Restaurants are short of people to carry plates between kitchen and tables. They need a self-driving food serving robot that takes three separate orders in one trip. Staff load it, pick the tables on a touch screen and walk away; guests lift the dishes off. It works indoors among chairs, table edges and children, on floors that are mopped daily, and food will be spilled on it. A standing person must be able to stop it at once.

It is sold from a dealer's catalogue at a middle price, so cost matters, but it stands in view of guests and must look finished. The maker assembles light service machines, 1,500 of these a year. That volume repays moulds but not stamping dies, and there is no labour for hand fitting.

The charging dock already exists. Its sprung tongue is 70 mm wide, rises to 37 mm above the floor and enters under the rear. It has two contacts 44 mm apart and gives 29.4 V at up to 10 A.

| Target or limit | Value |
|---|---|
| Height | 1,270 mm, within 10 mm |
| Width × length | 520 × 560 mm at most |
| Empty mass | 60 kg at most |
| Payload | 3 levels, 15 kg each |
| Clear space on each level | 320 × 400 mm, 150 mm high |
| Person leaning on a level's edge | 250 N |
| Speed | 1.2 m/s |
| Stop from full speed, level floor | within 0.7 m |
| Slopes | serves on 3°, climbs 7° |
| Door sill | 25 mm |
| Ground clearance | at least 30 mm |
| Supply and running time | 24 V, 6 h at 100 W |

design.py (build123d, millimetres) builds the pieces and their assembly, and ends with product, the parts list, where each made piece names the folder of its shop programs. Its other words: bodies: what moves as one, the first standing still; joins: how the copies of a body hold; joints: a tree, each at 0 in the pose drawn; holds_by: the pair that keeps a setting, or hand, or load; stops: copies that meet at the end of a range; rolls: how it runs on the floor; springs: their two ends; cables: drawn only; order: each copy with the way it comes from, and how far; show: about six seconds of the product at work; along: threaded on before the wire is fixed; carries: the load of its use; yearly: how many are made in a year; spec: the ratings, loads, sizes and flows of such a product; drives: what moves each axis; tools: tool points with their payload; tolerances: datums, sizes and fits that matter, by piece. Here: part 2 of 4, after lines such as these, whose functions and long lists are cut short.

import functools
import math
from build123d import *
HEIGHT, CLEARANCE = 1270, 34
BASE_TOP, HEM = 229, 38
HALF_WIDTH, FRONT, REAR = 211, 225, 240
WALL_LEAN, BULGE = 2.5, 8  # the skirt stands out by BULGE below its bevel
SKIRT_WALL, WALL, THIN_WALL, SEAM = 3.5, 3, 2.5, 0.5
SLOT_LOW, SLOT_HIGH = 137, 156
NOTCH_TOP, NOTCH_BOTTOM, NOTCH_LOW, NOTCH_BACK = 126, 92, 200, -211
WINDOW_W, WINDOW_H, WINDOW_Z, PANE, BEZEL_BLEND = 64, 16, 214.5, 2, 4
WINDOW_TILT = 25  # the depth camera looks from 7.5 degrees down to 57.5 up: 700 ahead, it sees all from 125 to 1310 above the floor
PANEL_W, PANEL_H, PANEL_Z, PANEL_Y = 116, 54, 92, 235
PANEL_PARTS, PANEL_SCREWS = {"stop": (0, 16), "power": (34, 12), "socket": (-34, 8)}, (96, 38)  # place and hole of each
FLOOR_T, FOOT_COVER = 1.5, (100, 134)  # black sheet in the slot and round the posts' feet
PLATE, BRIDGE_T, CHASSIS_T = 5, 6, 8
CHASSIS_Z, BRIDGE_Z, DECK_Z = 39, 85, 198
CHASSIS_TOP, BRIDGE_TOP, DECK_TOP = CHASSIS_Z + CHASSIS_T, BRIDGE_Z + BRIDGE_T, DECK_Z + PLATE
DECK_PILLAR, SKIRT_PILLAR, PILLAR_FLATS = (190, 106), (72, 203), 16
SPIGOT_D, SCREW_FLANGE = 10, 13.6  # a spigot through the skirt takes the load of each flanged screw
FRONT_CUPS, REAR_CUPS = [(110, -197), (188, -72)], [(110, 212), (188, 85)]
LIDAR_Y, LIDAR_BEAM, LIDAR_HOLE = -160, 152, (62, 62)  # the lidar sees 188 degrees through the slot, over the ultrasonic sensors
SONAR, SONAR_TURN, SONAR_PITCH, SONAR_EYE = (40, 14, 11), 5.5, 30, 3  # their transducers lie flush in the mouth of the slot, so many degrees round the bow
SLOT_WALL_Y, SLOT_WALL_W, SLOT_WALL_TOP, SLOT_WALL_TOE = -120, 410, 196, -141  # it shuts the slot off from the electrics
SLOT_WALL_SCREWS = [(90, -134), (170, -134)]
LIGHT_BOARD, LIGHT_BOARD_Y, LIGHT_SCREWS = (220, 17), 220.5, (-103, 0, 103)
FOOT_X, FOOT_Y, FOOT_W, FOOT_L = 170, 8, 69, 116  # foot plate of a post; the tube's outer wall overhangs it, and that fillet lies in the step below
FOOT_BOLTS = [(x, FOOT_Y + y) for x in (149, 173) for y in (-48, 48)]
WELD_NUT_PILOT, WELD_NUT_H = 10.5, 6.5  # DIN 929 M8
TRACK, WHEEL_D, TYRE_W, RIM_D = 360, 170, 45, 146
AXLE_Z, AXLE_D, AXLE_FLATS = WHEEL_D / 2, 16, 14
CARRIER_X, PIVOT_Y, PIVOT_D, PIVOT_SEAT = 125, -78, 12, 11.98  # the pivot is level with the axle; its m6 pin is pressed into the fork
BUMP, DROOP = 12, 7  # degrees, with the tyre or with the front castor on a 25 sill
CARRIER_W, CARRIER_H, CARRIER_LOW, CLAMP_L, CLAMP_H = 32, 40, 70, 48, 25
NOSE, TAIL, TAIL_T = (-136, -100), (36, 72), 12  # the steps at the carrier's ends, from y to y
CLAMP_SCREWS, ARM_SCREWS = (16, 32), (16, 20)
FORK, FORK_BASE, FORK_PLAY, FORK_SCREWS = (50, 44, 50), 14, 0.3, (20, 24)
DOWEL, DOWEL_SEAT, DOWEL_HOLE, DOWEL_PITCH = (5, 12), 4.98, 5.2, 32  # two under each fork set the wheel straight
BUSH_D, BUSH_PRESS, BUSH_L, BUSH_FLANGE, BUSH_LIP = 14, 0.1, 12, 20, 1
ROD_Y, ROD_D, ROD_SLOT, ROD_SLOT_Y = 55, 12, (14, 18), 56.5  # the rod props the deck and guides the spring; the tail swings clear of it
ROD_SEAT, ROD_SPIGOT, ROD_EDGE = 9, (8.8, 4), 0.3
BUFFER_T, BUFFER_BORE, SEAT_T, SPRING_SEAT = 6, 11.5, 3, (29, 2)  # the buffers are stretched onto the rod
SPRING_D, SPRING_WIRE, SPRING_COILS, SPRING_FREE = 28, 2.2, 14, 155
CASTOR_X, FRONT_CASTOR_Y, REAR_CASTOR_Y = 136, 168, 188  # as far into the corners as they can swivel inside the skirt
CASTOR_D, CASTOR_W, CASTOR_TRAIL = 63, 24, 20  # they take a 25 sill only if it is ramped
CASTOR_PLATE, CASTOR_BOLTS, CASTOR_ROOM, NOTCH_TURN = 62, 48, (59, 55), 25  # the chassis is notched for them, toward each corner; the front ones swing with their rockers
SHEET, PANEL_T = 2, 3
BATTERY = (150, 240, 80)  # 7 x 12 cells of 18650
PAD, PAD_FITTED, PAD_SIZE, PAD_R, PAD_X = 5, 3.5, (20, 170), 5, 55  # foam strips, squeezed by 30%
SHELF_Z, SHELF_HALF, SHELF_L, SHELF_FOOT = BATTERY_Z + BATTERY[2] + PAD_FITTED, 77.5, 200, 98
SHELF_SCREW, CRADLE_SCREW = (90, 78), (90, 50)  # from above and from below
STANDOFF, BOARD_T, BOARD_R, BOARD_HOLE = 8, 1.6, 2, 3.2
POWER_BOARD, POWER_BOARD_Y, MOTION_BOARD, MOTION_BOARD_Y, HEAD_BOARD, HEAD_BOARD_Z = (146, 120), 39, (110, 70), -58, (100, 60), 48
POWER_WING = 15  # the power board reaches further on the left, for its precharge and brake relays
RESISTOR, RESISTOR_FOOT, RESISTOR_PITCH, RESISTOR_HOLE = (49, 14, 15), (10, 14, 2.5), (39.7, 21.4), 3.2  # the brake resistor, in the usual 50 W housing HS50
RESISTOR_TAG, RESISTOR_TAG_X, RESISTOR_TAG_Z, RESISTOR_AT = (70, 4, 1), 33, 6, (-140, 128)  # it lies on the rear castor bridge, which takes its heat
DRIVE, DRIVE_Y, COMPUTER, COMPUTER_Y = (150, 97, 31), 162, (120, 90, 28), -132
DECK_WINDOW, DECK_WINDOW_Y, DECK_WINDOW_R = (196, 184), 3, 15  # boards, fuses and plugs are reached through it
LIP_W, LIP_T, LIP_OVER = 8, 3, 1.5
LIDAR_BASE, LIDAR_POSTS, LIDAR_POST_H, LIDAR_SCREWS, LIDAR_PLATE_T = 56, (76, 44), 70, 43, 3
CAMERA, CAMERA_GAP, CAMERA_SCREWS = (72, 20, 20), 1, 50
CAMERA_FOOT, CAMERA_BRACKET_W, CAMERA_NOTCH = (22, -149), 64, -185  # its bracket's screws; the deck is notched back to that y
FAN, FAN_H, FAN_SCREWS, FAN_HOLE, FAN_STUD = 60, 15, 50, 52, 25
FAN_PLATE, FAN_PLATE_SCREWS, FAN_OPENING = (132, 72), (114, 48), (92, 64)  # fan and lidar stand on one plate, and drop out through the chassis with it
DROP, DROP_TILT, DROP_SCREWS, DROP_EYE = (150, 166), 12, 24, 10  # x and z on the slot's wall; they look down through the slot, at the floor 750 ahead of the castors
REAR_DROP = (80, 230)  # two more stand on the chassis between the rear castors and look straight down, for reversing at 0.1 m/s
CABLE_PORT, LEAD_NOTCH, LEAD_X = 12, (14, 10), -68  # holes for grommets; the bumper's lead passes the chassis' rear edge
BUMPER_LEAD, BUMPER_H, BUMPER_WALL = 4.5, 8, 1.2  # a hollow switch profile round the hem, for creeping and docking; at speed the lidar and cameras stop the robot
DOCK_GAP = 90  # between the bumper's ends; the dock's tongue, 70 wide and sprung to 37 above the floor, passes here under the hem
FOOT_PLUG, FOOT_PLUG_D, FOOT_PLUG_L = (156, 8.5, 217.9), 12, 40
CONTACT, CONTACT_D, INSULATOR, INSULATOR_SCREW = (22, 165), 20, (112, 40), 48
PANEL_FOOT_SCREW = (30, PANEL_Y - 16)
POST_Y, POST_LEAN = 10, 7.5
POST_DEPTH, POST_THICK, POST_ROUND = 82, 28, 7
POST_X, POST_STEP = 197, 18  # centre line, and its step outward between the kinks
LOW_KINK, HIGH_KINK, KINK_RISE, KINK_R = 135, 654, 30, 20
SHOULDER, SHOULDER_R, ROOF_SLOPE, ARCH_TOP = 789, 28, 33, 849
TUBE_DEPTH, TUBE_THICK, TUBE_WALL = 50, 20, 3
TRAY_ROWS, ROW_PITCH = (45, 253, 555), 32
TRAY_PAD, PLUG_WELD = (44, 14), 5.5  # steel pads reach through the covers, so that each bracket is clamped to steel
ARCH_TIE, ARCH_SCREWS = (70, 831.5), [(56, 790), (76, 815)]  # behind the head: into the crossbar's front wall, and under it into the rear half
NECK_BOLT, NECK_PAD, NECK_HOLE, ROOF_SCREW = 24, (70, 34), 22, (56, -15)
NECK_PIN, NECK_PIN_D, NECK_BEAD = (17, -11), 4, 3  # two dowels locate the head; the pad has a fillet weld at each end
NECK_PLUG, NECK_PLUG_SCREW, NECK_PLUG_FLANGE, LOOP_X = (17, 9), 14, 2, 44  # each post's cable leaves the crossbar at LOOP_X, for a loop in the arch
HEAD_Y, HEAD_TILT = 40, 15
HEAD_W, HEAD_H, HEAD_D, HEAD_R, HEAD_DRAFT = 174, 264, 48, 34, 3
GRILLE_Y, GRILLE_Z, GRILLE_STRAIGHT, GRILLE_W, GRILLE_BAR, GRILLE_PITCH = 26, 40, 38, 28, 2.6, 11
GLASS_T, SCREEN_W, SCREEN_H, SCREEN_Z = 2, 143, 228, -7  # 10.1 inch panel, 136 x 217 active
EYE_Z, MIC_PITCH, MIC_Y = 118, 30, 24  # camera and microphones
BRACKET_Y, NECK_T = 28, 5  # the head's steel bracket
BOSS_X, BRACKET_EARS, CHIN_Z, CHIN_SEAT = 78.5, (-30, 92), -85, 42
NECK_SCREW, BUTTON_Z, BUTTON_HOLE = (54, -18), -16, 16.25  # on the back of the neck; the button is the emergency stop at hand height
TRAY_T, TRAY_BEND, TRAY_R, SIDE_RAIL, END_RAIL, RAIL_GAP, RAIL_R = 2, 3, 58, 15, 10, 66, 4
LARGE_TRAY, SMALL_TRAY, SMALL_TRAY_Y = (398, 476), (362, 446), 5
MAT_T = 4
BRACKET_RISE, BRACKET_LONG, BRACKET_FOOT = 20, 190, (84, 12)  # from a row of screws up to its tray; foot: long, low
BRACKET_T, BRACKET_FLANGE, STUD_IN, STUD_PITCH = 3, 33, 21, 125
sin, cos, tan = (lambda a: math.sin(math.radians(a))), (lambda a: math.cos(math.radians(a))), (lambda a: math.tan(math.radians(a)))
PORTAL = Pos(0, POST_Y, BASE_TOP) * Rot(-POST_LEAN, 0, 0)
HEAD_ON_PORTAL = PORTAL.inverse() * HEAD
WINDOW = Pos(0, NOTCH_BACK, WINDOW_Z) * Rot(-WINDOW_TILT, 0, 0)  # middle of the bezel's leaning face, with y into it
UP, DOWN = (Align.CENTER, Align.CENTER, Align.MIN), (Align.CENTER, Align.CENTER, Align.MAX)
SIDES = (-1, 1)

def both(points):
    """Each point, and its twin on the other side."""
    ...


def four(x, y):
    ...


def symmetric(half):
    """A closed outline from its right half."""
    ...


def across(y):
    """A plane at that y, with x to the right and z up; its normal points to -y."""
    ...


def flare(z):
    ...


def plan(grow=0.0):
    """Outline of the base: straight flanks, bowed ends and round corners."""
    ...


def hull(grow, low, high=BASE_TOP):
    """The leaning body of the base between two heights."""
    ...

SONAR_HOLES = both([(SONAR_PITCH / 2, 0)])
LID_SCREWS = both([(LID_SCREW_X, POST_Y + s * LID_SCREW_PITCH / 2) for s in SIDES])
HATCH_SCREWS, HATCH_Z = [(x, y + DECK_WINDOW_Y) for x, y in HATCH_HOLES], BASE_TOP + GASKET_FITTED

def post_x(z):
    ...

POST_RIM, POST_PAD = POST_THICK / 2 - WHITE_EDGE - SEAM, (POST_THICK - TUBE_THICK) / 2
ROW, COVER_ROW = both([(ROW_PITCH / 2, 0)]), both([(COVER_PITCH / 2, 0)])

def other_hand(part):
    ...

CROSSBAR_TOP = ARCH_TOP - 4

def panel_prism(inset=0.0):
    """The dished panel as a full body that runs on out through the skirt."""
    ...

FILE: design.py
def make_rear_panel():
    with BuildPart() as panel:
        add(panel_prism())
        add(hull(BULGE, HEM), mode=Mode.INTERSECT)
        add(panel_prism(THIN_WALL), mode=Mode.SUBTRACT)
        with BuildSketch(across(PANEL_Y)), Locations((0, PANEL_Z)):
            for x, d in PANEL_PARTS.values():
                with Locations((x, 0)):
                    Circle(d / 2 + 0.15)
            with GridLocations(*PANEL_SCREWS, 2, 2):
                Circle(1.7)
        extrude(amount=-THIN_WALL, mode=Mode.SUBTRACT)
    return panel.part


# ================================================================ Chassis
def bores(points, d, depth=PLATE, z=0):
    """Upright holes; a tapped hole is drawn at its major diameter."""
    with BuildPart() as holes:
        with Locations(*[(x, y, z) for x, y in points]):
            Cylinder(d / 2, depth, align=UP)
    return holes.part


def around(centres, dx, dy):
    """A rectangular pattern about each centre; a pitch of 0 leaves a single row."""
    return [(x + i, y + j) for x, y in centres for i in sorted({-dx / 2, dx / 2}) for j in sorted({-dy / 2, dy / 2})]


def board_holes(size, y=0):
    return around([(0, y)], size[0] - 10, size[1] - 10)


FRONT_PILLARS, REAR_PILLARS = (both([(x, s * y) for x, y in (DECK_PILLAR, SKIRT_PILLAR)]) for s in SIDES)
PILLARS = FRONT_PILLARS + REAR_PILLARS
DRIVE_SCREWS, COMPUTER_SCREWS = around([(0, DRIVE_Y)], DRIVE[0] - 12, 60), around([(0, COMPUTER_Y)], COMPUTER[0] - 12, 60)
CUP_SCREWS = both(FRONT_CUPS + REAR_CUPS)
RESISTOR_HOLES = [(s * RESISTOR_PITCH[0] / 2, s * RESISTOR_PITCH[1] / 2) for s in SIDES]
RESISTOR_SCREWS = [(RESISTOR_AT[0] + x, RESISTOR_AT[1] + y) for x, y in RESISTOR_HOLES]


FRONT_CASTORS, REAR_CASTORS = both([(CASTOR_X, -FRONT_CASTOR_Y)]), both([(CASTOR_X, REAR_CASTOR_Y)])
CASTORS, RODS, PIVOTS = FRONT_CASTORS + REAR_CASTORS, both([(CARRIER_X, ROD_Y)]), both([(CARRIER_X, PIVOT_Y)])
REAR_DROPS = both([REAR_DROP])
REAR_DROP_SCREWS = around(REAR_DROPS, 0, DROP_SCREWS)


def make_chassis_plate():
    with BuildPart() as plate:
        with BuildSketch() as outline:
            add(plan(10))
            for x, y in CASTORS:
                room = CASTOR_ROOM[y > 0]
                with Locations(Pos(x, y) * Rot(0, 0, math.copysign(90, y) - math.copysign(NOTCH_TURN, x * y))):
                    SlotCenterPoint((room, 0), (0, 0), 2 * room, mode=Mode.SUBTRACT)
            fillet([v for v in outline.vertices() if abs(v.Y) > FRONT_CASTOR_Y and not plan(9).face().is_inside(v)], 5)
            with Locations(*both([(TRACK / 2, 0)])):
                RectangleRounded(TYRE_W + 12, WHEEL_D + 4, 8, mode=Mode.SUBTRACT)
            with Locations(*both([(CARRIER_X + CARRIER_W / 2, 0)])):  # each motor drops out with its clamp
                RectangleRounded(2 * CARRIER_W + 6, CLAMP_L + 6, 5, mode=Mode.SUBTRACT)
            RectangleRounded(BATTERY[0] + 3, BATTERY[1] + 2 * SHEET + 3, 14, mode=Mode.SUBTRACT)  # and the battery with its cradle
            with Locations((0, LIDAR_Y - FAN_OPENING[1] / 2)):  # and the fan with the lidar
                RectangleRounded(FAN_OPENING[0], 2 * FAN_OPENING[1], 5, align=(Align.CENTER, Align.MIN), mode=Mode.SUBTRACT)
            with Locations(*both([CONTACT])):
                Circle(CONTACT_D / 2 + 4, mode=Mode.SUBTRACT)
            with Locations((LEAD_X, REAR + 7)):
                RectangleRounded(LEAD_NOTCH[0], 2 * LEAD_NOTCH[1], 5, mode=Mode.SUBTRACT)
        extrude(amount=CHASSIS_T)
        tapped_m5 = four(*SHELF_SCREW) + four(*CRADLE_SCREW) + around([(0, LIDAR_Y)], *FAN_PLATE_SCREWS)
        for points, d in ((PILLARS, 8), (RODS, ROD_SEAT), (around(PIVOTS, *FORK_SCREWS), 6.6), (around(PIVOTS, 0, DOWEL_PITCH), DOWEL_HOLE), (tapped_m5, 5),
                          (both([(INSULATOR_SCREW, CONTACT[1]), PANEL_FOOT_SCREW]), 4), (REAR_DROPS, DROP_EYE), (REAR_DROP_SCREWS, 3)):
            add(bores(points, d, CHASSIS_T), mode=Mode.SUBTRACT)
    return plate.part


def make_rear_castor_bridge():
    half = [(100, 126), (110, 95), (202, 95), (202, REAR_CASTOR_Y - 30), (170, REAR_CASTOR_Y + 33), (100, REAR_CASTOR_Y + 38), (56, 215), (48, 182)]
    with BuildPart() as bridge:
        with BuildSketch() as outline:
            Polygon(*symmetric(half), align=None)
            fillet(outline.vertices(), 6)
        extrude(amount=BRIDGE_T)
        for points, d in ((REAR_PILLARS, 8.5), (around(REAR_CASTORS, CASTOR_BOLTS, CASTOR_BOLTS), 6), (RESISTOR_SCREWS, 3)):
            add(bores(points, d, BRIDGE_T), mode=Mode.SUBTRACT)
    return bridge.part


def make_deck():
    with BuildPart() as deck:
        with BuildSketch():
            add(plan(-5))
            with Locations((0, DECK_WINDOW_Y)):
                RectangleRounded(*DECK_WINDOW, DECK_WINDOW_R, mode=Mode.SUBTRACT)
            with Locations((0, CAMERA_NOTCH)):
                RectangleRounded(NOTCH_TOP - 6, 60, 4, align=(Align.CENTER, Align.MAX), mode=Mode.SUBTRACT)
            with Locations(*four(135, 160)):
                RectangleRounded(66, 40, 12, mode=Mode.SUBTRACT)
        extrude(amount=PLATE)
        holes = ((four(*DECK_PILLAR), 9.5), (both(FOOT_BOLTS), WELD_NUT_PILOT + 0.1), (RODS, ROD_SEAT), (DRIVE_SCREWS + COMPUTER_SCREWS, 4.5),
                 (CUP_SCREWS + LID_SCREWS + HATCH_SCREWS + both([CAMERA_FOOT]), 4))
        for points, d in holes:
            add(bores(points, d), mode=Mode.SUBTRACT)
    return deck.part


def make_spill_lip():
    """Keeps what runs over the deck from the boards, and the cables from the window's edge."""
    with BuildPart() as lip:
        with BuildSketch():
            for grow, mode in ((LIP_W - LIP_OVER, Mode.ADD), (-LIP_OVER, Mode.SUBTRACT)):
                RectangleRounded(DECK_WINDOW[0] + 2 * grow, DECK_WINDOW[1] + 2 * grow, DECK_WINDOW_R + grow, mode=mode)
        extrude(amount=LIP_T)
    return lip.part


TAP_DRILL = {3: 2.5, 4: 3.3, 5: 4.2, 6: 5.0, 8: 6.8}
THREAD_DEPTH, DRILL_DEPTH, END_CHAMFER = 17, 21, 0.5
PILLAR_THREAD, SKIRT_THREAD, ROD_THREAD = 8, 6, 6
SPACER_STUD, PILLAR_STUD, STUD_LEAD, STUD_RELIEF = CHASSIS_T + 1, BRIDGE_T + 13, 1, (6.3, 2)
SPACER_L, DECK_PILLAR_L, SKIRT_PILLAR_L, ROD_L = BRIDGE_Z - CHASSIS_TOP, DECK_Z - BRIDGE_TOP, SLOT_LOW - BRIDGE_TOP, DECK_Z - CHASSIS_TOP
FRONT_DECK_PILLAR_L, FRONT_SKIRT_PILLAR_L = DECK_Z - CHASSIS_TOP, SLOT_LOW - CHASSIS_TOP


def blind_thread(m, end):
    """A tapped hole along the normal of that plane."""
    with BuildPart() as hole:
        with Locations(end):
            Cylinder(m / 2, THREAD_DEPTH, align=UP)
            Cylinder(TAP_DRILL[m] / 2, DRILL_DEPTH, align=UP)
        with Locations(end.offset(DRILL_DEPTH)):
            Cone(TAP_DRILL[m] / 2, 0, TAP_DRILL[m] / 2 / tan(70), align=UP)
    return hole.part


def pillar(length, stud, m, spigot=0):
    """A hexagon that is screwed home by its stud, with thread lock, and has a thread in its top."""
    with BuildPart() as bar:
        Cylinder(PILLAR_THREAD / 2, stud, align=DOWN)
        chamfer(bar.edges().group_by(Axis.Z)[0], STUD_LEAD)
        add(ring(PILLAR_THREAD + 1, *STUD_RELIEF, -STUD_RELIEF[1]), mode=Mode.SUBTRACT)
        with BuildSketch():
            RegularPolygon(PILLAR_FLATS / 2, 6, major_radius=False)
        extrude(amount=length - spigot)
        if spigot:
            Cylinder(SPIGOT_D / 2, length, align=UP)
            chamfer(bar.edges().group_by(Axis.Z)[-1], END_CHAMFER)
        add(blind_thread(m, Plane((0, 0, length), z_dir=(0, 0, -1))), mode=Mode.SUBTRACT)
    return bar.part


def make_bridge_spacer():
    return pillar(SPACER_L, SPACER_STUD, PILLAR_THREAD)


def make_deck_pillar():
    return pillar(DECK_PILLAR_L, PILLAR_STUD, PILLAR_THREAD)


def make_skirt_pillar():
    return pillar(SKIRT_PILLAR_L, PILLAR_STUD, SKIRT_THREAD, SKIRT_WALL)


def make_front_deck_pillar():
    return pillar(FRONT_DECK_PILLAR_L, SPACER_STUD, PILLAR_THREAD)


def make_front_skirt_pillar():
    return pillar(FRONT_SKIRT_PILLAR_L, SPACER_STUD, SKIRT_THREAD, SKIRT_WALL)


def make_guide_rod():
    """It stands between chassis and deck, located by its spigots."""
    d, long = ROD_SPIGOT
    with BuildPart() as rod:
        with Locations((0, 0, -long)):
            Cylinder(d / 2, ROD_L + 2 * long, align=UP)
        Cylinder(ROD_D / 2, ROD_L, align=UP)
        chamfer(rod.edges().group_by(Axis.Z)[0] + rod.edges().group_by(Axis.Z)[-1], END_CHAMFER)
        chamfer(rod.edges().filter_by(GeomType.CIRCLE).group_by(SortBy.RADIUS)[-1], ROD_EDGE)
        for end in (Plane.XY.offset(-long), Plane((0, 0, ROD_L + long), z_dir=(0, 0, -1))):
            add(blind_thread(ROD_THREAD, end), mode=Mode.SUBTRACT)
    return rod.part


def ring(outer, inner, height, z=0):
    with BuildPart() as part:
        with Locations((0, 0, z)):
            Cylinder(outer / 2, height, align=UP)
            Cylinder(inner / 2, height, align=UP, mode=Mode.SUBTRACT)
    return part.part


# ================================================================ Suspension
CARRIER_TOP, TAIL_TOP, NOSE_Y = CARRIER_LOW + CARRIER_H, CARRIER_LOW + TAIL_T, sum(NOSE) / 2
SPRING_Z = TAIL_TOP - SPRING_SEAT[1]
SPRING_FITTED = DECK_Z - SEAT_T - SPRING_Z
GUIDE_D, GUIDE_BORE, GUIDE_SEAT, BUSH_LEAD, CLAMP_PLAY, CLAMP_HOLE = 20, 12.3, 29, 0.4, 0.2, 6.6
GUIDE_L = round(DECK_Z - BUFFER_T - AXLE_Z + (AXLE_Z - SPRING_Z) / cos(BUMP) - (ROD_Y + GUIDE_D / 2 - PIVOT_Y) * tan(BUMP))  # its buffer meets the tail at full bump
CLAMP_TOP = AXLE_FLATS / 2 - 1  # 1 short of the carrier, so that the screws squeeze the flats
FORK_GAP, PIVOT_RISE = CARRIER_W + 2 * BUSH_LIP + FORK_PLAY, AXLE_Z - CHASSIS_TOP


def make_wheel_carrier():
    """The rocker's beam, about the middle of the axle's clamped length."""
    with BuildPart() as carrier:
        with BuildSketch(Plane.YZ), Locations((0, -AXLE_Z)):
            Polygon((NOSE[0], BRIDGE_TOP), (NOSE[1], BRIDGE_TOP), (NOSE[1], CARRIER_LOW), (TAIL[1], CARRIER_LOW), (TAIL[1], TAIL_TOP), (TAIL[0], TAIL_TOP), (TAIL[0], CARRIER_TOP),
                    (NOSE[0], CARRIER_TOP), align=None)
        extrude(amount=CARRIER_W / 2, both=True)
        with Locations((0, 0, AXLE_FLATS / 2)):
            Box(CARRIER_W, CLAMP_L + CLAMP_PLAY, CARRIER_H, align=DOWN, mode=Mode.SUBTRACT)
        with Locations(Location((0, PIVOT_Y, 0), (0, 90, 0))):
            Hole(BUSH_D / 2)  # H7
        chamfer(carrier.edges().filter_by(GeomType.CIRCLE), BUSH_LEAD)
        with GridLocations(*CLAMP_SCREWS, 2, 2):
            Hole(3)  # M6
        with Locations((0, NOSE_Y)), GridLocations(*ARM_SCREWS, 2, 2):
            Hole(CLAMP_HOLE / 2)
        add(bores([(0, ROD_Y)], *SPRING_SEAT, SPRING_Z - AXLE_Z), mode=Mode.SUBTRACT)
        with BuildSketch(Plane.XY.offset(CARRIER_LOW - AXLE_Z)), Locations((0, ROD_SLOT_Y)):
            SlotOverall(ROD_SLOT[1], ROD_SLOT[0], rotation=90)
        extrude(amount=TAIL_T, mode=Mode.SUBTRACT)
    return carrier.part


def make_castor_arm():
    """Screwed under the carrier's nose; drawn about its middle plane for the right side, and turned over for the left."""
    side, out, half = CARRIER_W / 2, CASTOR_X - CARRIER_X, CASTOR_PLATE / 2 + 1
    front, back = -FRONT_CASTOR_Y - half, -FRONT_CASTOR_Y + half
    with BuildPart() as arm:
        with BuildSketch() as outline:
            Polygon((out - half, front), (out + half, front), (out + half, back), (side, NOSE[1] - 1), (-side, NOSE[1] - 1), (out - half, back), align=None)
            fillet(outline.vertices(), 6)
            with Locations(*around([(out, -FRONT_CASTOR_Y)], CASTOR_BOLTS, CASTOR_BOLTS), *around([(0, NOSE_Y)], *ARM_SCREWS)):
                Circle(3, mode=Mode.SUBTRACT)  # M6
        extrude(amount=BRIDGE_T / 2, both=True)
    return arm.part


def make_pivot_fork():
    """Stands on the chassis, which hangs from it by four screws."""
    with BuildPart() as fork:
        Box(*FORK, align=UP)
        with Locations((0, 0, FORK_BASE)):
            Box(FORK_GAP, *FORK[1:], align=UP, mode=Mode.SUBTRACT)
        with Locations(Location((0, 0, PIVOT_RISE), (0, 90, 0))):
            Hole(PIVOT_SEAT / 2)
        chamfer(fork.edges().filter_by(GeomType.CIRCLE).group_by(Axis.X)[-1], BUSH_LEAD)
        with GridLocations(*FORK_SCREWS, 2, 2):
            Hole(3)  # M6
        with GridLocations(0, DOWEL_PITCH, 1, 2):
            Hole(DOWEL_SEAT / 2)
    return fork.part


def make_axle_clamp():
    with BuildPart() as clamp:
        with Locations((0, 0, CLAMP_TOP)):
            Box(CARRIER_W, CLAMP_L, CLAMP_H, align=DOWN)
        Box(CARRIER_W, AXLE_D + CLAMP_PLAY, AXLE_FLATS, mode=Mode.SUBTRACT)
        with GridLocations(*CLAMP_SCREWS, 2, 2):
            Hole(CLAMP_HOLE / 2)
    return clamp.part


def make_guide_bush():
    with BuildPart() as bush:
        Cylinder(BUSH_FLANGE / 2, BUSH_LIP, align=UP)
        Cylinder((BUSH_D + BUSH_PRESS) / 2, BUSH_L - BUSH_LIP, align=DOWN)
        chamfer(bush.edges().group_by(Axis.Z)[0], 0.5)
        Hole(PIVOT_D / 2 + 0.04)
    return bush.part


def make_buffer():
    return ring(GUIDE_D, BUFFER_BORE, BUFFER_T)


def make_spring():
    """The room that its coils take, as it stands."""
    return ring(SPRING_D, SPRING_D - 2 * SPRING_WIRE, SPRING_FITTED)


def make_spring_guide():
    """Seats and guides the spring; its end backs the upper buffer."""
    with BuildPart() as guide:
        Cylinder(GUIDE_SEAT / 2, SEAT_T, align=UP)
        Cylinder(GUIDE_D / 2, GUIDE_L, align=UP)
        chamfer(guide.edges().group_by(Axis.Z)[-1], 1)
        Hole(GUIDE_BORE / 2)
    return guide.part


# Hub motor, about the wheel's middle, with its axle along +z
AXLE_END, AXLE_SHOULDER, STATOR_D, STACK = TRACK / 2 - CARRIER_X + CARRIER_W / 2, TRACK / 2 - CARRIER_X - CARRIER_W / 2, 126, 26
HUB_BEARING, HUB_BEARING_Z = (17, 35, 10), 11  # 6003-2RS, drawn as one ring that turns with the wheel


def make_hub_stator():
    bore, _, wide = HUB_BEARING
    with BuildPart() as stator:
        with BuildSketch():
            Circle(STATOR_D / 2)
            with PolarLocations(STATOR_D / 2 - 9, 27):
                Rectangle(20, 3, mode=Mode.SUBTRACT)
            Circle(STATOR_D / 2 - 26, mode=Mode.SUBTRACT)
        extrude(amount=STACK / 2, both=True)
        Cylinder(STATOR_D / 2 - 25, 4)
        Cylinder(bore / 2 + 3, 2 * HUB_BEARING_Z)
        Cylinder(bore / 2, 2 * (HUB_BEARING_Z + wide))
        with Locations((0, 0, HUB_BEARING_Z + wide)):
            Cylinder(10, AXLE_SHOULDER - HUB_BEARING_Z - wide, align=UP)
        with BuildSketch(Plane.XY.offset(AXLE_SHOULDER)):
            Circle(AXLE_D / 2)
            Rectangle(AXLE_FLATS, AXLE_D, mode=Mode.INTERSECT)
        extrude(amount=AXLE_END - AXLE_SHOULDER)
        Cylinder(4.2, AXLE_END, align=UP, mode=Mode.SUBTRACT)  # the leads leave here
    return stator.part


def make_hub_rotor():
    _, seat, wide = HUB_BEARING
    edge, inner, gap = TYRE_W / 2, HUB_BEARING_Z + wide, STATOR_D / 2 + 0.7
    half = [(gap, STACK / 2), (gap + 4, STACK / 2), (gap + 4, edge - 4), (seat / 2 + 4, edge - 4), (seat / 2 + 4, HUB_BEARING_Z - 1), (seat / 2 - 2, HUB_BEARING_Z - 1), (seat / 2 - 2, HUB_BEARING_Z),
            (seat / 2, HUB_BEARING_Z), (seat / 2, inner + 0.3), (10.3, inner + 0.3), (10.3, edge + 1), (seat / 2 + 8, edge + 1), (seat / 2 + 12, edge - 1), (RIM_D / 2, edge - 1)]
    with BuildPart() as rotor:
        with BuildSketch(Plane.XZ):
            Polygon(*half, *((r, -z) for r, z in reversed(half)), align=None)
        revolve(axis=Axis.Z)
        with Locations((0, 0, -edge - 1)):
            Cylinder(12, 2, align=UP)
    return rotor.part


def make_hub_bearing():
    bore, outer, wide = HUB_BEARING
    return ring(outer, bore + 0.06, wide)


def make_tyre():
    with BuildPart() as tyre:
        Cylinder(WHEEL_D / 2, TYRE_W)
        fillet(tyre.edges().filter_by(GeomType.CIRCLE), 8)
        Hole(RIM_D / 2)
        for z in (-7, 7):
            add(ring(WHEEL_D + 2, WHEEL_D - 4, 2.5, z - 1.25), mode=Mode.SUBTRACT)
    return tyre.part


# Plate castor, hanging from z = 0; the wheel trails at -x
CASTOR_T, CASTOR_RACE, CASTOR_FORK, CASTOR_AXLE = 2.5, 44, 30, 8
CASTOR_HUB = Location((-CASTOR_TRAIL, 0, CASTOR_D / 2 - BRIDGE_Z), (90, 0, 0))


def make_castor_plate():
    with BuildPart() as plate:
        with BuildSketch():
            RectangleRounded(CASTOR_PLATE, CASTOR_PLATE, 6)
            with GridLocations(CASTOR_BOLTS, CASTOR_BOLTS, 2, 2):
                Circle(3.25, mode=Mode.SUBTRACT)
        extrude(amount=-CASTOR_T)
        Cylinder(CASTOR_RACE / 2 - 2, 6.5, align=DOWN)  # upper race
        Cylinder(5, 15, align=DOWN)  # king pin, riveted under the fork
        with Locations((0, 0, -13.7)):
            Cylinder(8, 2, align=DOWN)
    return plate.part


def make_castor_fork():
    crown = -11
    with BuildPart() as fork:
        with BuildSketch(Plane.XZ):
            with Locations((CASTOR_HUB.position.X, CASTOR_HUB.position.Z)):
                Circle(10)
            with Locations((0, crown - 4)):
                Rectangle(CASTOR_RACE, 8)
            make_hull()
        extrude(amount=CASTOR_FORK / 2 + CASTOR_T, both=True)
        with Locations((0, 0, crown - CASTOR_T)):
            Box(2 * CASTOR_D, CASTOR_FORK, BRIDGE_Z, align=DOWN, mode=Mode.SUBTRACT)
        with Locations((0, 0, crown)):
            Cylinder(CASTOR_RACE / 2, 4.4, align=UP)  # lower race
        Cylinder(5.1, 16, align=DOWN, mode=Mode.SUBTRACT)
        with Locations(CASTOR_HUB):
            Cylinder(CASTOR_AXLE / 2, CASTOR_FORK + 2 * CASTOR_T + 2)
    return fork.part


def make_castor_wheel():
    with BuildPart() as wheel:
        with Locations(CASTOR_HUB):
            Cylinder(CASTOR_D / 2, CASTOR_W)
            fillet(wheel.edges().filter_by(GeomType.CIRCLE), 5)
            Cylinder(10, CASTOR_FORK - 0.4)
            Hole(CASTOR_AXLE / 2 + 0.1)
    return wheel.part


# ================================================================ Bent sheet and small pieces of the base
def folded(plane, points, thickness, length, radius=0):
    """A strip whose middle line runs through the points, bent at an inside radius of one thickness, or at the one given."""
    radius = radius or thickness
    line = [Vector(p) for p in points]
    ways = [(b - a).normalized() for a, b in zip(line, line[1:])]
    mitres = [Vector(0, 0, 1).cross(a + b) * (thickness / 2 / (1 + a.dot(b))) for a, b in zip([ways[0], *ways], [*ways, ways[-1]])]
    left, right = ([at + mitre * s for at, mitre in zip(line, mitres)] for s in (1, -1))
    with BuildPart() as strip:
        with BuildSketch(plane) as section:
            Polygon(*right, *reversed(left), align=None)
            for k, (into, out) in enumerate(zip(ways, ways[1:]), 1):
                inner, outer = (left[k], right[k]) if into.cross(out).Z > 0 else (right[k], left[k])
                fillet(section.vertices().sort_by_distance(inner)[0], radius)
                fillet(section.vertices().sort_by_distance(outer)[0], radius + thickness)
        extrude(amount=length / 2, both=True)
    return strip.part


def make_battery_cradle():
    """A hatch under the chassis; its end lips reach up through the opening."""
    end, mid = BATTERY[1] / 2 + 0.5 + SHEET / 2, SHEET / 2
    with BuildPart() as cradle:
        add(folded(Plane.YZ, [(-end, 30), (-end, mid), (end, mid), (end, 30)], SHEET, BATTERY[0] - 30))
        with BuildSketch():
            RectangleRounded(2 * SHELF_FOOT, BATTERY[1] - 10, 24)
        extrude(amount=SHEET)
        add(bores(four(*SHELF_SCREW) + four(*CRADLE_SCREW), 6), mode=Mode.SUBTRACT)
    return cradle.part


SHELF_STANDOFFS = board_holes(POWER_BOARD, POWER_BOARD_Y) + board_holes(MOTION_BOARD, MOTION_BOARD_Y)


def make_board_shelf():
    """Bridges the battery and carries the boards."""
    mid, top, wall = SHEET / 2, SHELF_Z - CHASSIS_TOP + SHEET / 2, SHELF_HALF - SHEET / 2
    with BuildPart() as shelf:
        add(folded(Plane.XZ, symmetric([(SHELF_FOOT, mid), (wall, mid), (wall, top)]), SHEET, SHELF_L))
        add(bores(four(*SHELF_SCREW) + four(*CRADLE_SCREW), 6), mode=Mode.SUBTRACT)
        add(bores(SHELF_STANDOFFS, 4.2, z=top - mid), mode=Mode.SUBTRACT)
    return shelf.part

def make_battery_pad():
    with BuildPart() as pad:
        with BuildSketch():
            RectangleRounded(*PAD_SIZE, PAD_R)
        extrude(amount=PAD)
    return pad.part


def make_panel_bracket():
    """Stands on the chassis behind the rear panel."""
    mid, rise = PANEL_T / 2, PANEL_Z - CHASSIS_TOP
    with BuildPart() as bracket:
        add(folded(Plane.YZ, [(PANEL_Y - 24, mid), (PANEL_Y - mid, mid), (PANEL_Y - mid, rise + PANEL_H / 2 + 1)], PANEL_T, PANEL_W + 4))
        with BuildSketch(across(PANEL_Y)), Locations((0, rise)):
            RectangleRounded(PANEL_W - 24, 24, 4)
            with GridLocations(*PANEL_SCREWS, 2, 2):
                Circle(1.5)  # M3
        extrude(amount=PANEL_T, mode=Mode.SUBTRACT)
        add(bores(both([PANEL_FOOT_SCREW]), 4.5), mode=Mode.SUBTRACT)
    return bracket.part


SLOT_WALL_Z = SLOT_LOW + FLOOR_T


def on_slot_wall(x, z):
    """A place on the back of the slot's wall, which leans forward; its z points away from the wall."""
    rise = z - SLOT_WALL_Z - SHEET / 2
    return Pos(x, SLOT_WALL_Y - rise * tan(DROP_TILT), z) * Rot(DROP_TILT - 90, 0, 0) * Pos(0, 0, SHEET / 2)


DROP_AT = [on_slot_wall(x, z) for x, z in both([DROP])]


def make_slot_wall():
    """Stands on the floor of the slot, behind the lidar, and carries the drop sensors."""
    foot, top = SLOT_WALL_Z + SHEET / 2, on_slot_wall(0, SLOT_WALL_TOP) * Pos(0, 0, -SHEET / 2)
    with BuildPart() as wall:
        add(folded(Plane.YZ, [(SLOT_WALL_TOE, foot), (SLOT_WALL_Y, foot), (top.position.Y, SLOT_WALL_TOP)], SHEET, SLOT_WALL_W))
        with BuildSketch(Plane.XY.offset(SLOT_WALL_Z)), Locations((0, LIDAR_Y)):
            RectangleRounded(LIDAR_BASE + 8, LIDAR_HOLE[1] - 2, 4)
        extrude(amount=SHEET, mode=Mode.SUBTRACT)
        with BuildSketch(Plane(on_slot_wall(0, DECK_Z - COMPUTER[2] - 2))):  # the computer hangs through here
            RectangleRounded(COMPUTER[0] + 4, 2 * COMPUTER[2], 3, align=(Align.CENTER, Align.MAX))
        extrude(amount=-SHEET, mode=Mode.SUBTRACT)
        for at in DROP_AT:
            add(at * bores([(0, 0)], DROP_EYE, SHEET, -SHEET), mode=Mode.SUBTRACT)
            add(at * bores(both([(DROP_SCREWS / 2, 0)]), 3, SHEET, -SHEET), mode=Mode.SUBTRACT)
        add(bores(both(SLOT_WALL_SCREWS), 3, SHEET, SLOT_WALL_Z), mode=Mode.SUBTRACT)
    return wall.part


def make_fan_plate():
    """Screwed under the chassis; it carries the fan on clinch studs, and the lidar on posts."""
    with BuildPart() as plate:
        with BuildSketch():
            RectangleRounded(*FAN_PLATE, 6)
        extrude(amount=SHEET)
        for pitch, d in (((0, 0), FAN_HOLE), ((FAN_SCREWS, FAN_SCREWS), 4), (LIDAR_POSTS, 4.5), (FAN_PLATE_SCREWS, 5.5)):
            add(bores(around([(0, 0)], *pitch), d), mode=Mode.SUBTRACT)
    return plate.part


def make_lidar_plate():
    with BuildPart() as plate:
        with BuildSketch():
            RectangleRounded(LIDAR_POSTS[0] + 12, LIDAR_BASE + 2, 5)
        extrude(amount=LIDAR_PLATE_T)
        for pitch, d in ((LIDAR_POSTS, 4.5), ((LIDAR_SCREWS, LIDAR_SCREWS), 3.4)):
            add(bores(around([(0, 0)], *pitch), d), mode=Mode.SUBTRACT)
    return plate.part


CAMERA_SEAT = WINDOW * Pos(0, THIN_WALL + PANE + CAMERA_GAP + CAMERA[1] / 2, CAMERA[2] / 2)  # the face by which the camera hangs under its bracket


def make_camera_bracket():
    """Rises from the deck at the window's tilt."""
    tip, foot = (CAMERA_SEAT * Pos(0, 2 - CAMERA[1] / 2, SHEET / 2)).position, DECK_TOP + SHEET / 2
    with BuildPart() as bracket:
        add(folded(Plane.YZ, [(tip.Y, tip.Z), (tip.Y + (tip.Z - foot) / tan(WINDOW_TILT), foot), (CAMERA_FOOT[1] + 8, foot)], SHEET, CAMERA_BRACKET_W))
        add(CAMERA_SEAT * bores(around([(0, 0)], CAMERA_SCREWS, 0), 3.4, SHEET), mode=Mode.SUBTRACT)
        add(bores(both([CAMERA_FOOT]), 4.5, SHEET, DECK_TOP), mode=Mode.SUBTRACT)
    return bracket.part


def make_contact_insulator():
    with BuildPart() as plate:
        with BuildSketch():
            RectangleRounded(*INSULATOR, 5)
        extrude(amount=PLATE)
        add(bores(both([(CONTACT[0], 0)]), 6.6), mode=Mode.SUBTRACT)
        add(bores(both([(INSULATOR_SCREW, 0)]), 4.5), mode=Mode.SUBTRACT)
    return plate.part


CONTACT_HEAD, CONTACT_LEAD, CONTACT_SHANK, CONTACT_THREAD, CONTACT_RELIEF = CHASSIS_TOP - CLEARANCE, 4, 18, 6, (4.6, 2)


def make_charging_contact():
    """The dock's tongue rides down its chamfer and wipes it from below."""
    with BuildPart() as contact:
        Cylinder(CONTACT_D / 2, CONTACT_HEAD, align=DOWN)
        chamfer(contact.edges().group_by(Axis.Z)[0], CONTACT_LEAD)
        Cylinder(CONTACT_THREAD / 2, CONTACT_SHANK, align=UP)
        chamfer(contact.edges().group_by(Axis.Z)[-1], 0.7)
        add(ring(CONTACT_THREAD + 1, *CONTACT_RELIEF), mode=Mode.SUBTRACT)
    return contact.part


# ================================================================ Portal frame
# The jig holds the crossbar within 1 of its height over the foot plates.
# The mitres are butt-welded and dressed flush before coating, and their outer corners are ground round, so that the covers lie 1.5 clear of the steel.
RAFTER_Z, CROSSBAR_Z = 775.5, CROSSBAR_TOP - TUBE_THICK / 2
RAFTER_L = (CROSSBAR_Z - RAFTER_Z) / sin(ROOF_SLOPE)
CROSSBAR_HALF = POST_X - RAFTER_L * cos(ROOF_SLOPE)
KINK, KINK_L = math.degrees(math.atan2(POST_STEP, KINK_RISE)), math.hypot(POST_STEP, KINK_RISE)
TUBE_FOOT, TUBE_R = (DECK_TOP + PLATE - BASE_TOP) / cos(POST_LEAN), 3
# Each tube: where it starts on the post, its length, and the mitres at its start and end
TUBES = {"foot": (TUBE_FOOT, LOW_KINK - TUBE_FOOT, 0, -KINK / 2), "kink": (0, KINK_L, KINK / 2, KINK / 2),
         "main": (LOW_KINK + KINK_RISE, HIGH_KINK - LOW_KINK - KINK_RISE, -KINK / 2, KINK / 2),
         "top": (HIGH_KINK + KINK_RISE, RAFTER_Z - HIGH_KINK - KINK_RISE, KINK / 2, (90 - ROOF_SLOPE) / 2),
         "rafter": (0, RAFTER_L, -(90 - ROOF_SLOPE) / 2, ROOF_SLOPE / 2), "crossbar": (0, 2 * CROSSBAR_HALF, -ROOF_SLOPE / 2, ROOF_SLOPE / 2)}


def tube_holes(kind):
    """Holes through one wall each: place, direction and diameter; 3, 4 and 6 are tapped."""
    start, length, *_ = TUBES[kind]
    thin, deep, middle = TUBE_THICK / 2, TUBE_DEPTH / 2, length / 2
    if kind == "crossbar":
        return [hole for s in SIDES for hole in (
            ((s * thin, 0, middle), (-s, 0, 0), NECK_HOLE), ((-thin, 0, middle + s * LOOP_X), (1, 0, 0), CABLE_PORT),
            ((thin, 0, middle + s * NECK_BOLT), (-1, 0, 0), 5.5), ((-thin, 0, middle + s * NECK_BOLT), (1, 0, 0), 12),
            ((thin, ROOF_SCREW[1], middle + s * ROOF_SCREW[0]), (-1, 0, 0), 3),
            ((ARCH_TIE[1] - CROSSBAR_Z, -deep, middle + s * ARCH_TIE[0]), (0, 1, 0), 4))]
    rows = [z for z in TRAY_ROWS if start and start < z < start + length]
    return [((-thin, y, z - start), (1, 0, 0), 6) for z in rows for y, _ in ROW] + [((-thin, 0, CABLE_PORT), (1, 0, 0), CABLE_PORT)] * (kind == "foot")


def tube(kind, bevel=0.0):
    _, length, first, last = TUBES[kind]
    with BuildPart() as part:
        with BuildSketch(Plane.XY.offset(-TUBE_THICK)):
            RectangleRounded(TUBE_THICK, TUBE_DEPTH, TUBE_R)
            Rectangle(TUBE_THICK - 2 * TUBE_WALL, TUBE_DEPTH - 2 * TUBE_WALL, mode=Mode.SUBTRACT)
        extrude(amount=length + 2 * TUBE_THICK)
        split(bisect_by=Plane((0, 0, 0), z_dir=(-tan(first), -tan(bevel), 1)), keep=Keep.TOP)
        split(bisect_by=Plane((0, 0, length), z_dir=(-tan(last), 0, 1)), keep=Keep.BOTTOM)
        for at, way, d in tube_holes(kind):
            with Locations(Plane(at, z_dir=way)):
                Cylinder(d / 2, TUBE_WALL, align=UP, mode=Mode.SUBTRACT)
    return part.part


def make_foot_tube_right():
    return tube("foot", POST_LEAN)


def make_foot_tube_left():
    return tube("foot", -POST_LEAN)


def make_kink_tube():
    return tube("kink")


def make_post_tube():
    return tube("main")


def make_top_tube():
    return tube("top")


def make_rafter():
    return tube("rafter")


def make_crossbar():
    return tube("crossbar")


def make_foot_plate():
    with BuildPart() as plate:
        with BuildSketch():
            RectangleRounded(FOOT_W, FOOT_L, 5)
        extrude(amount=PLATE)
        add(bores([(x - FOOT_X, y - FOOT_Y) for x, y in FOOT_BOLTS], 9), mode=Mode.SUBTRACT)
    return plate.part


def make_tray_pad():
    """Plug-welded to the post; its two M6 threads run on through the tube's wall."""
    with BuildPart() as pad:
        with BuildSketch():
            SlotOverall(*TRAY_PAD)
            Circle(PLUG_WELD / 2, mode=Mode.SUBTRACT)
        extrude(amount=POST_PAD)
        add(bores(ROW, 6), mode=Mode.SUBTRACT)
    return pad.part


def make_neck_pad():
    with BuildPart() as pad:
        with BuildSketch():
            RectangleRounded(*NECK_PAD, 5)
            Circle(NECK_HOLE / 2, mode=Mode.SUBTRACT)
        extrude(amount=PLATE)
        add(bores(both([(NECK_BOLT, 0)]), 5.5), mode=Mode.SUBTRACT)
        add(bores(both([NECK_PIN]), NECK_PIN_D + 0.3), mode=Mode.SUBTRACT)
    return pad.part


NECK_SEAT = HEAD_ON_PORTAL.inverse() * Pos(0, 0, CROSSBAR_TOP + PLATE)  # top of the neck pad, seen from the head


def make_head_bracket():
    mid, top, wide, foot = BRACKET_Y + NECK_T / 2, BRACKET_EARS[1] + 8, 132, 100
    toe = (NECK_SEAT * Pos(0, 16, NECK_T / 2)).position
    heel = toe.Z - (toe.Y - mid) * tan(HEAD_TILT - POST_LEAN)
    with BuildPart() as bracket:
        add(folded(Plane.YZ, [(mid, top - 10), (mid, heel), (toe.Y, toe.Z)], NECK_T, foot))
        with BuildSketch(across(BRACKET_Y)):
            with Locations((0, (top + BRACKET_EARS[0] - 8) / 2)):
                Rectangle(wide, top - BRACKET_EARS[0] + 8)
            with Locations(*[(0, z) for z in BRACKET_EARS]):
                SlotCenterToCenter(2 * BOSS_X - 6, 16)
        extrude(amount=-NECK_T)
        with BuildSketch(across(BRACKET_Y)):
            for points, d in ((both([(BOSS_X, z) for z in BRACKET_EARS]), 3.4), (both([NECK_SCREW]), 4), (board_holes(HEAD_BOARD, HEAD_BOARD_Z), 4.2)):
                with Locations(*points):
                    Circle(d / 2)
            with Locations((0, -4)):  # the screen's cables pass
                SlotOverall(70, 24)
        extrude(amount=-NECK_T, mode=Mode.SUBTRACT)
        for place, d in (((NECK_BOLT, 0), 5), ((NECK_PLUG_SCREW, 0), 3), (NECK_PIN, NECK_PIN_D)):
            add(NECK_SEAT * bores(both([place]), d, NECK_T), mode=Mode.SUBTRACT)
        with BuildSketch(Plane(NECK_SEAT)):
            RectangleRounded(NECK_PLUG[0] + 1, NECK_PLUG[1] + 3, 2)
            for s in SIDES:  # the toe narrows with the neck
                Polygon(*[(s * x, y) for x, y in ((foot / 2, 2), (foot / 2, 17), (NECK_PAD[0] / 2 - 4, 17))][::s], align=None)
        extrude(amount=NECK_T, mode=Mode.SUBTRACT)
    return bracket.part


# ================================================================ Trays
def row_place(z):
    """The middle of a row of bracket screws on the right post's inner face."""
    return (PORTAL * Pos(post_x(z) - POST_THICK / 2, 0, z)).position


TRAY_AT = [row_place(z) for z in TRAY_ROWS]
STUD_SHIFT = (TRAY_AT[2].Y - TRAY_AT[1].Y) / 2  # one tray fits both upper levels of the leaning posts
LARGE_STUDS = around([(0, TRAY_AT[1].Y + STUD_SHIFT)], 2 * (TRAY_AT[1].X - STUD_IN), STUD_PITCH)
SMALL_STUDS = around([(0, TRAY_AT[0].Y - SMALL_TRAY_Y)], 2 * (TRAY_AT[0].X - STUD_IN), STUD_PITCH + 2 * STUD_SHIFT)
TRAY_INSET = TRAY_BEND + TRAY_T + 1  # the floor stops short of the mat's corners
BRACKET_HOLES = [(s * ROW_PITCH / 2 * cos(POST_LEAN), -s * ROW_PITCH / 2 * sin(POST_LEAN)) for s in SIDES]


def tray(size, studs):
    (w, l), mid = size, TRAY_T / 2
    with BuildPart() as part:
        with BuildSketch():
            RectangleRounded(w - 2 * TRAY_INSET, l - 2 * TRAY_INSET, TRAY_R - TRAY_INSET)
        extrude(amount=TRAY_T)
        add(folded(Plane.XZ, symmetric([(w / 2 - mid, SIDE_RAIL), (w / 2 - mid, mid)]), TRAY_T, l - 2 * RAIL_GAP, TRAY_BEND))
        add(folded(Plane.YZ, symmetric([(l / 2 - mid, END_RAIL), (l / 2 - mid, mid)]), TRAY_T, w - 2 * RAIL_GAP, TRAY_BEND))
        for axis, high in ((Axis.X, SIDE_RAIL), (Axis.Y, END_RAIL)):
            fillet([e for e in part.edges().filter_by(axis) if e.length < 2 * TRAY_T and abs(e.center().Z - high) < 0.1], RAIL_R)
        add(bores(studs, 5, TRAY_T), mode=Mode.SUBTRACT)  # clinch studs
    return part.part


def make_large_tray():
    return tray(LARGE_TRAY, LARGE_STUDS)


def make_small_tray():
    return tray(SMALL_TRAY, SMALL_STUDS)


def mat(size):
    """Lies between the rails; its corners hang over the tray's open corners."""
    (w, l), lip = size, TRAY_INSET - 0.6
    with BuildPart() as part:
        with BuildSketch():
            RectangleRounded(w, l, TRAY_R)
            with GridLocations(w, 0, 2, 1):
                Rectangle(2 * lip, l - 2 * RAIL_GAP + 2, mode=Mode.SUBTRACT)
            with GridLocations(0, l, 1, 2):
                Rectangle(w - 2 * RAIL_GAP + 2, 2 * lip, mode=Mode.SUBTRACT)
        extrude(amount=TRAY_T + MAT_T)
        with BuildSketch():
            RectangleRounded(w - 2 * lip, l - 2 * lip, TRAY_R - lip)
        extrude(amount=TRAY_T, mode=Mode.SUBTRACT)
    return part.part


def make_upper_mat():
    return mat(LARGE_TRAY)


def make_low_mat():
    return mat(SMALL_TRAY)


@functools.cache
def make_tray_bracket_right():
    """About the middle of its two screws, on the post's inner face."""
    mid, (foot, low), half = BRACKET_T / 2, BRACKET_FOOT, BRACKET_LONG / 2
    with BuildPart() as bracket:
        add(folded(Plane.XZ, [(-BRACKET_FLANGE, BRACKET_RISE - mid), (-mid, BRACKET_RISE - mid), (-mid, -low)], BRACKET_T, BRACKET_LONG))
        with BuildSketch(Plane.YZ):
            for s in SIDES:
                Polygon(*[(s * y, z) for y, z in ((foot / 2, -low), (half, -low), (half, BRACKET_RISE - 9))][::s], align=None)
            with Locations(*BRACKET_HOLES):
                Circle(3.3)
        extrude(amount=-BRACKET_T, mode=Mode.SUBTRACT)
        add(bores(around([(-STUD_IN, s * STUD_PITCH / 2) for s in SIDES], 0, 2 * STUD_SHIFT), 6.6, z=BRACKET_RISE - BRACKET_T), mode=Mode.SUBTRACT)
    return bracket.part


def make_tray_bracket_left():
    return other_hand(make_tray_bracket_right())


# ================================================================ Boards
def bare_board(size, holes, wing=0):
    with BuildPart() as board:
        with BuildSketch(), Locations((-wing / 2, 0)):
            RectangleRounded(size[0] + wing, size[1], BOARD_R)
        extrude(amount=BOARD_T)
        add(bores(holes, BOARD_HOLE), mode=Mode.SUBTRACT)
    return board.part


def make_power_board():
    return bare_board(POWER_BOARD, board_holes(POWER_BOARD), POWER_WING)


def make_motion_board():
    return bare_board(MOTION_BOARD, board_holes(MOTION_BOARD))


def make_head_board():
    return bare_board(HEAD_BOARD, board_holes(HEAD_BOARD))


def make_light_board():
    return bare_board(LIGHT_BOARD, [(x, 0) for x in LIGHT_SCREWS])


# ================================================================ Bought units
def case(size, radius, holes=(), d=3, depth=7):
    """A unit's housing, standing on z = 0, with tapped holes in its underside."""
    with BuildPart() as part:
        with BuildSketch():
            RectangleRounded(*size[:2], radius)
        extrude(amount=size[2])
        if holes:
            add(bores(holes, d, depth), mode=Mode.SUBTRACT)
    return part.part


def sockets(face, places, w, h, out=8):
    """Keyed sockets, each with its plug in it."""
    with BuildPart() as part:
        with BuildSketch(face), Locations(*places):
            RectangleRounded(w, h, 1)
            with Locations((0, h / 2)):
                Rectangle(w / 3, 2)
        extrude(amount=out)
    return part.part


BATTERY_PLUG, SCREEN_PLUGS = (-48, 111), {"camera": -56, "board": -20, "data": 20, "microphones": 56}
DRIVE_PLUGS, COMPUTER_PLUGS = {"right": 58, "stop": 29, "signal": 0, "supply": -29, "left": -58}, {"supply": -45, "motion": -27, "lidar": -9, "aerials": 9, "camera": 27, "head": 45}
DRIVE_HOLES, COMPUTER_HOLES = [(x, y - DRIVE_Y) for x, y in DRIVE_SCREWS], [(x, y - COMPUTER_Y) for x, y in COMPUTER_SCREWS]
LIDAR_HOLES, CAMERA_HOLES = around([(0, 0)], LIDAR_SCREWS, LIDAR_SCREWS), around([(0, 0)], CAMERA_SCREWS, 0)
LIDAR_Z = CHASSIS_Z + LIDAR_POST_H + LIDAR_PLATE_T


def make_battery():
    with BuildPart() as pack:
        add(case(BATTERY, 8))
        fillet(pack.edges().group_by(Axis.Z)[0] + pack.edges().group_by(Axis.Z)[-1], 3)
        add(sockets(Plane.XY.offset(BATTERY[2]), [BATTERY_PLUG], 16, 8, 5))
    return pack.part


def finned_case(size, holes, face, plugs, w):
    """Hangs under the deck with its base on the steel; drawn upside down."""
    with BuildPart() as unit:
        add(case(size, 3, holes, 4))
        with Locations((0, 0, size[2])), GridLocations(8, 0, int(size[0] / 8) - 2, 1):
            Box(4, size[1] - 16, 8, mode=Mode.SUBTRACT)
        add(sockets(face, [(x, 0) for x in plugs.values()], w, 9))
    return unit.part


def make_servo_drive():
    return finned_case(DRIVE, DRIVE_HOLES, Plane((0, -DRIVE[1] / 2, 18), (-1, 0, 0), (0, -1, 0)), DRIVE_PLUGS, 22)


def make_computer():
    return finned_case(COMPUTER, COMPUTER_HOLES, Plane((0, COMPUTER[1] / 2, 16), (-1, 0, 0), (0, 1, 0)), COMPUTER_PLUGS, 13)


def make_brake_resistor():
    """A ribbed housing with two feet at opposite corners, and a solder tag at each end."""
    length, width, height = RESISTOR
    with BuildPart() as resistor:
        Box(*RESISTOR, align=UP)
        fillet(resistor.edges().filter_by(Axis.X).group_by(Axis.Z)[-1], 3)
        with Locations((0, 0, height)), GridLocations(0, width / 5, 1, 3):
            Box(length, 1.5, 3, mode=Mode.SUBTRACT)
        with Locations(*[(s * (length - RESISTOR_FOOT[0]) / 2, s * RESISTOR_FOOT[1] / 2) for s in SIDES]):
            Box(*RESISTOR_FOOT, align=UP)
        with Locations((0, 0, RESISTOR_TAG_Z)):
            Box(*RESISTOR_TAG, align=DOWN)
        add(bores(RESISTOR_HOLES, RESISTOR_HOLE), mode=Mode.SUBTRACT)
    return resistor.part


def make_lidar():
    with BuildPart() as lidar:
        add(case((LIDAR_BASE, LIDAR_BASE, 22), 6, LIDAR_HOLES, 3, 9))
        with Locations((0, 0, 22)):
            Cylinder(LIDAR_BASE / 2 - 1, 26, align=UP)
        fillet(lidar.edges().group_by(Axis.Z)[-1], 2)
        add(ring(LIDAR_BASE, LIDAR_BASE - 4, 6, LIDAR_BEAM - 3 - LIDAR_Z), mode=Mode.SUBTRACT)  # the beam's window
        add(sockets(Plane((LIDAR_BASE / 2, 0, 8), (0, 1, 0), (1, 0, 0)), [(0, 0)], 12, 5, 4))
    return lidar.part


def make_depth_camera():
    with BuildPart() as camera:
        add(case(CAMERA, 3, CAMERA_HOLES))
        with BuildSketch(across(-CAMERA[1] / 2)), Locations((0, CAMERA[2] / 2)), GridLocations(20, 0, 3, 1):
            Circle(5)
        extrude(amount=-1.5, mode=Mode.SUBTRACT)
        add(sockets(Plane((-CAMERA[0] / 2, 0, CAMERA[2] / 2), (0, -1, 0), (-1, 0, 0)), [(0, 0)], 10, 5, 4))
    return camera.part


def make_sonar():
    with BuildPart() as sonar:
        add(case(SONAR, 2, SONAR_HOLES, 3, 8))
        with BuildSketch(across(-SONAR[1] / 2)), Locations((0, SONAR[2] / 2)), GridLocations(18, 0, 2, 1):
            Circle(5)
        extrude(amount=SONAR_EYE)
    return sonar.part


def make_drop_sensor():
    with BuildPart() as sensor:
        add(case((DROP_SCREWS + 8, 14, 2), 3))
        add(case((14, 14, 10), 1))
        add(bores(around([(0, 0)], DROP_SCREWS, 0), 3.4), mode=Mode.SUBTRACT)
        Cylinder(3, 2, mode=Mode.SUBTRACT)
    return sensor.part


def make_fan():
    with BuildPart() as fan:
        add(case((FAN, FAN, FAN_H), 4))
        add(ring(FAN - 3, 26, FAN_H), mode=Mode.SUBTRACT)
        with Locations((0, 0, FAN_H - 1)), PolarLocations(FAN / 3, 4, 45):
            Box(FAN / 3, 3, 2)
        with Locations((0, 0, FAN_H / 2 - 1)), PolarLocations(19.5, 7):
            Box(15, 13, 1, rotation=(35, 0, 0))
        add(bores(around([(0, 0)], FAN_SCREWS, FAN_SCREWS), 4.4, FAN_H), mode=Mode.SUBTRACT)
    return fan.part


def make_fan_filter():
    """Its magnetic frame holds it under the fan plate; its mesh is drawn as slots."""
    with BuildPart() as mesh:
        add(case((FAN, FAN, 1.5), 4))
        with Locations((0, 0, 1.5)), GridLocations(8, 0, 5, 1):
            Box(6, 36, 3, mode=Mode.SUBTRACT)
    return mesh.part


def make_bumper_strip():
    """Its chamber lies against the skirt, and its foot under the hem; its ends leave a way for the dock's tongue."""
    hem = flare(HEM) + BULGE
    with BuildPart() as strip:
        with BuildSketch(Plane.XY.offset(CLEARANCE)):
            add(plan(hem + BUMPER_LEAD))
            add(plan(hem - SKIRT_WALL), mode=Mode.SUBTRACT)
        extrude(amount=BUMPER_H)
        add(hull(BULGE, HEM), mode=Mode.SUBTRACT)
        with BuildSketch(Plane.XY.offset(CLEARANCE + BUMPER_WALL)):
            add(plan(hem + BUMPER_LEAD - BUMPER_WALL))
            add(plan(hem + BUMPER_WALL), mode=Mode.SUBTRACT)
        extrude(amount=BUMPER_H - 2 * BUMPER_WALL, mode=Mode.SUBTRACT)
        with Locations((0, REAR + hem, CLEARANCE)):
            Box(DOCK_GAP, 20, BUMPER_H, align=UP, mode=Mode.SUBTRACT)
    return strip.part


def grommet(d, panel):
    """A split nylon bushing that closes as it is pushed into its hole; the panel reaches from z = 0 down."""
    with BuildPart() as part:
        Cylinder(d / 2 + 1.5, 1.5, align=UP)
        Cylinder(d / 2, panel, align=DOWN)
        with Locations((0, 0, -panel)):
            Cone(d / 2 - 0.4, d / 2 + 0.4, 2, align=DOWN)
        Hole(d / 2 - 1.2)
        Box(3, d, 4 * panel, align=(Align.CENTER, Align.MIN, Align.CENTER), mode=Mode.SUBTRACT)
    return part.part


def tie_mount(d, rise):
    """A self-adhesive mount with a tie round a cable that runs along y, rise above its base."""
    with BuildPart() as mount:
        Box(12, 12, 1.5, align=UP)
        Box(6, 6, rise - d / 2, align=UP)
        with Locations(Location((0, 0, rise), (90, 0, 0))):
            Cylinder(d / 2 + 1.2, 3)
            Cylinder(d / 2 + 0.1, 6, mode=Mode.SUBTRACT)
    return mount.part


def make_foot_plug():
    """A mated pair along x, in its clip."""
    rise = FOOT_PLUG[2] - DECK_TOP - PLATE
    with BuildPart() as plug:
        Box(14, 14, 1.5, align=UP)
        Box(10, 6, rise, align=UP)
        with Locations(Location((0, 0, rise), (0, 90, 0))):
            Cylinder(FOOT_PLUG_D / 2 - 2, FOOT_PLUG_L)
            Cylinder(FOOT_PLUG_D / 2, FOOT_PLUG_L - 16)
    return plug.part


def make_neck_plug():
    """The socket on the head's foot, with the posts' plug latched in it from below."""
    with BuildPart() as plug:
        add(case((2 * NECK_PLUG_SCREW + 8, NECK_PLUG[1] + 5, NECK_PLUG_FLANGE), 2))
        with BuildSketch(Plane.XY.offset(-NECK_T - 3)):
            RectangleRounded(*NECK_PLUG, 1)
            with Locations((0, NECK_PLUG[1] / 2)):
                Rectangle(4, 2)
        extrude(amount=NECK_T + 11)
        add(bores(both([(NECK_PLUG_SCREW, 0)]), 3.4), mode=Mode.SUBTRACT)
    return plug.part


def make_aerial():
    return case((50, 14, 1), 2)


def make_cover_glass():
    return case((HEAD_W - 4.8, HEAD_H - 4.8, GLASS_T), HEAD_R - 2.4)


def make_screen():
    with BuildPart() as screen:
        add(case((SCREEN_W, SCREEN_H, 5), 1))
        add(sockets(Plane((0, 0, 0), (1, 0, 0), (0, 0, -1)), [(x, 0) for x in SCREEN_PLUGS.values()], 10, 6, 3))
    return screen.part


def make_head_camera():
    with BuildPart() as camera:
        add(case((30, 15, 5), 2))
        Cylinder(4, THIN_WALL - 0.2, align=DOWN)
    return camera.part


def make_microphones():
    with BuildPart() as array:
        add(case((3 * MIC_PITCH + 12, 12, 3), 2))
        with GridLocations(MIC_PITCH, 0, 4, 1):
            Cylinder(1, 2, mode=Mode.SUBTRACT)
    return array.part


def make_speaker():
    with BuildPart() as speaker:
        add(case((32, GRILLE_STRAIGHT + 34, 11), 6))
        with BuildSketch():
            SlotOverall(GRILLE_STRAIGHT + 27, 27, rotation=90)
        extrude(amount=1.5, mode=Mode.SUBTRACT)
    return speaker.part


def make_cable_lug():
    with BuildPart() as lug:
        with BuildSketch():
            Circle(6)
            Rectangle(6, 14, align=(Align.CENTER, Align.MAX))
            Circle(3.2, mode=Mode.SUBTRACT)
        extrude(amount=1)
        with Locations(Location((0, -17, 3), (90, 0, 0))):
            Cylinder(3, 10)
    return lug.part


def panel_body(d, collar, collar_h, deep, bore=0):
    """A switch's or socket's barrel: the collar lies on the panel at z = 0."""
    with BuildPart() as body:
        Cylinder(collar / 2, collar_h, align=UP)
        chamfer(body.edges().group_by(Axis.Z)[-1], 0.5)
        Cylinder(d / 2, deep, align=DOWN)
        with Locations((0, 0, -deep)), GridLocations(d / 3, 0, 2, 1):
            Box(0.5, 2.8, 5, align=DOWN)
        if bore:
            with Locations((0, 0, collar_h)):
                Cylinder(bore / 2, 12, mode=Mode.SUBTRACT)
    return body.part


def make_stop_body():
    return panel_body(16, 20, 5, 28, 13.3)


def make_stop_head():
    with BuildPart() as head:
        with Locations((0, 0, 12)):
            Cylinder(15, 12, align=UP)
        fillet(head.edges().group_by(Axis.Z)[-1], 6)
        with Locations((0, 0, 3.2)):
            Cylinder(6.5, 10, align=UP)
    return head.part


def make_power_switch():
    with BuildPart() as switch:
        add(panel_body(12, 14, 1.5, 18))
        Cylinder(4.5, 1.8, align=UP)
    return switch.part


def make_service_socket():
    return panel_body(8, 10, 2, 10, 5.6)


# ================================================================ Standard fasteners
PITCH = {3: 0.5, 4: 0.7, 5: 0.8, 6: 1.0, 8: 1.25}
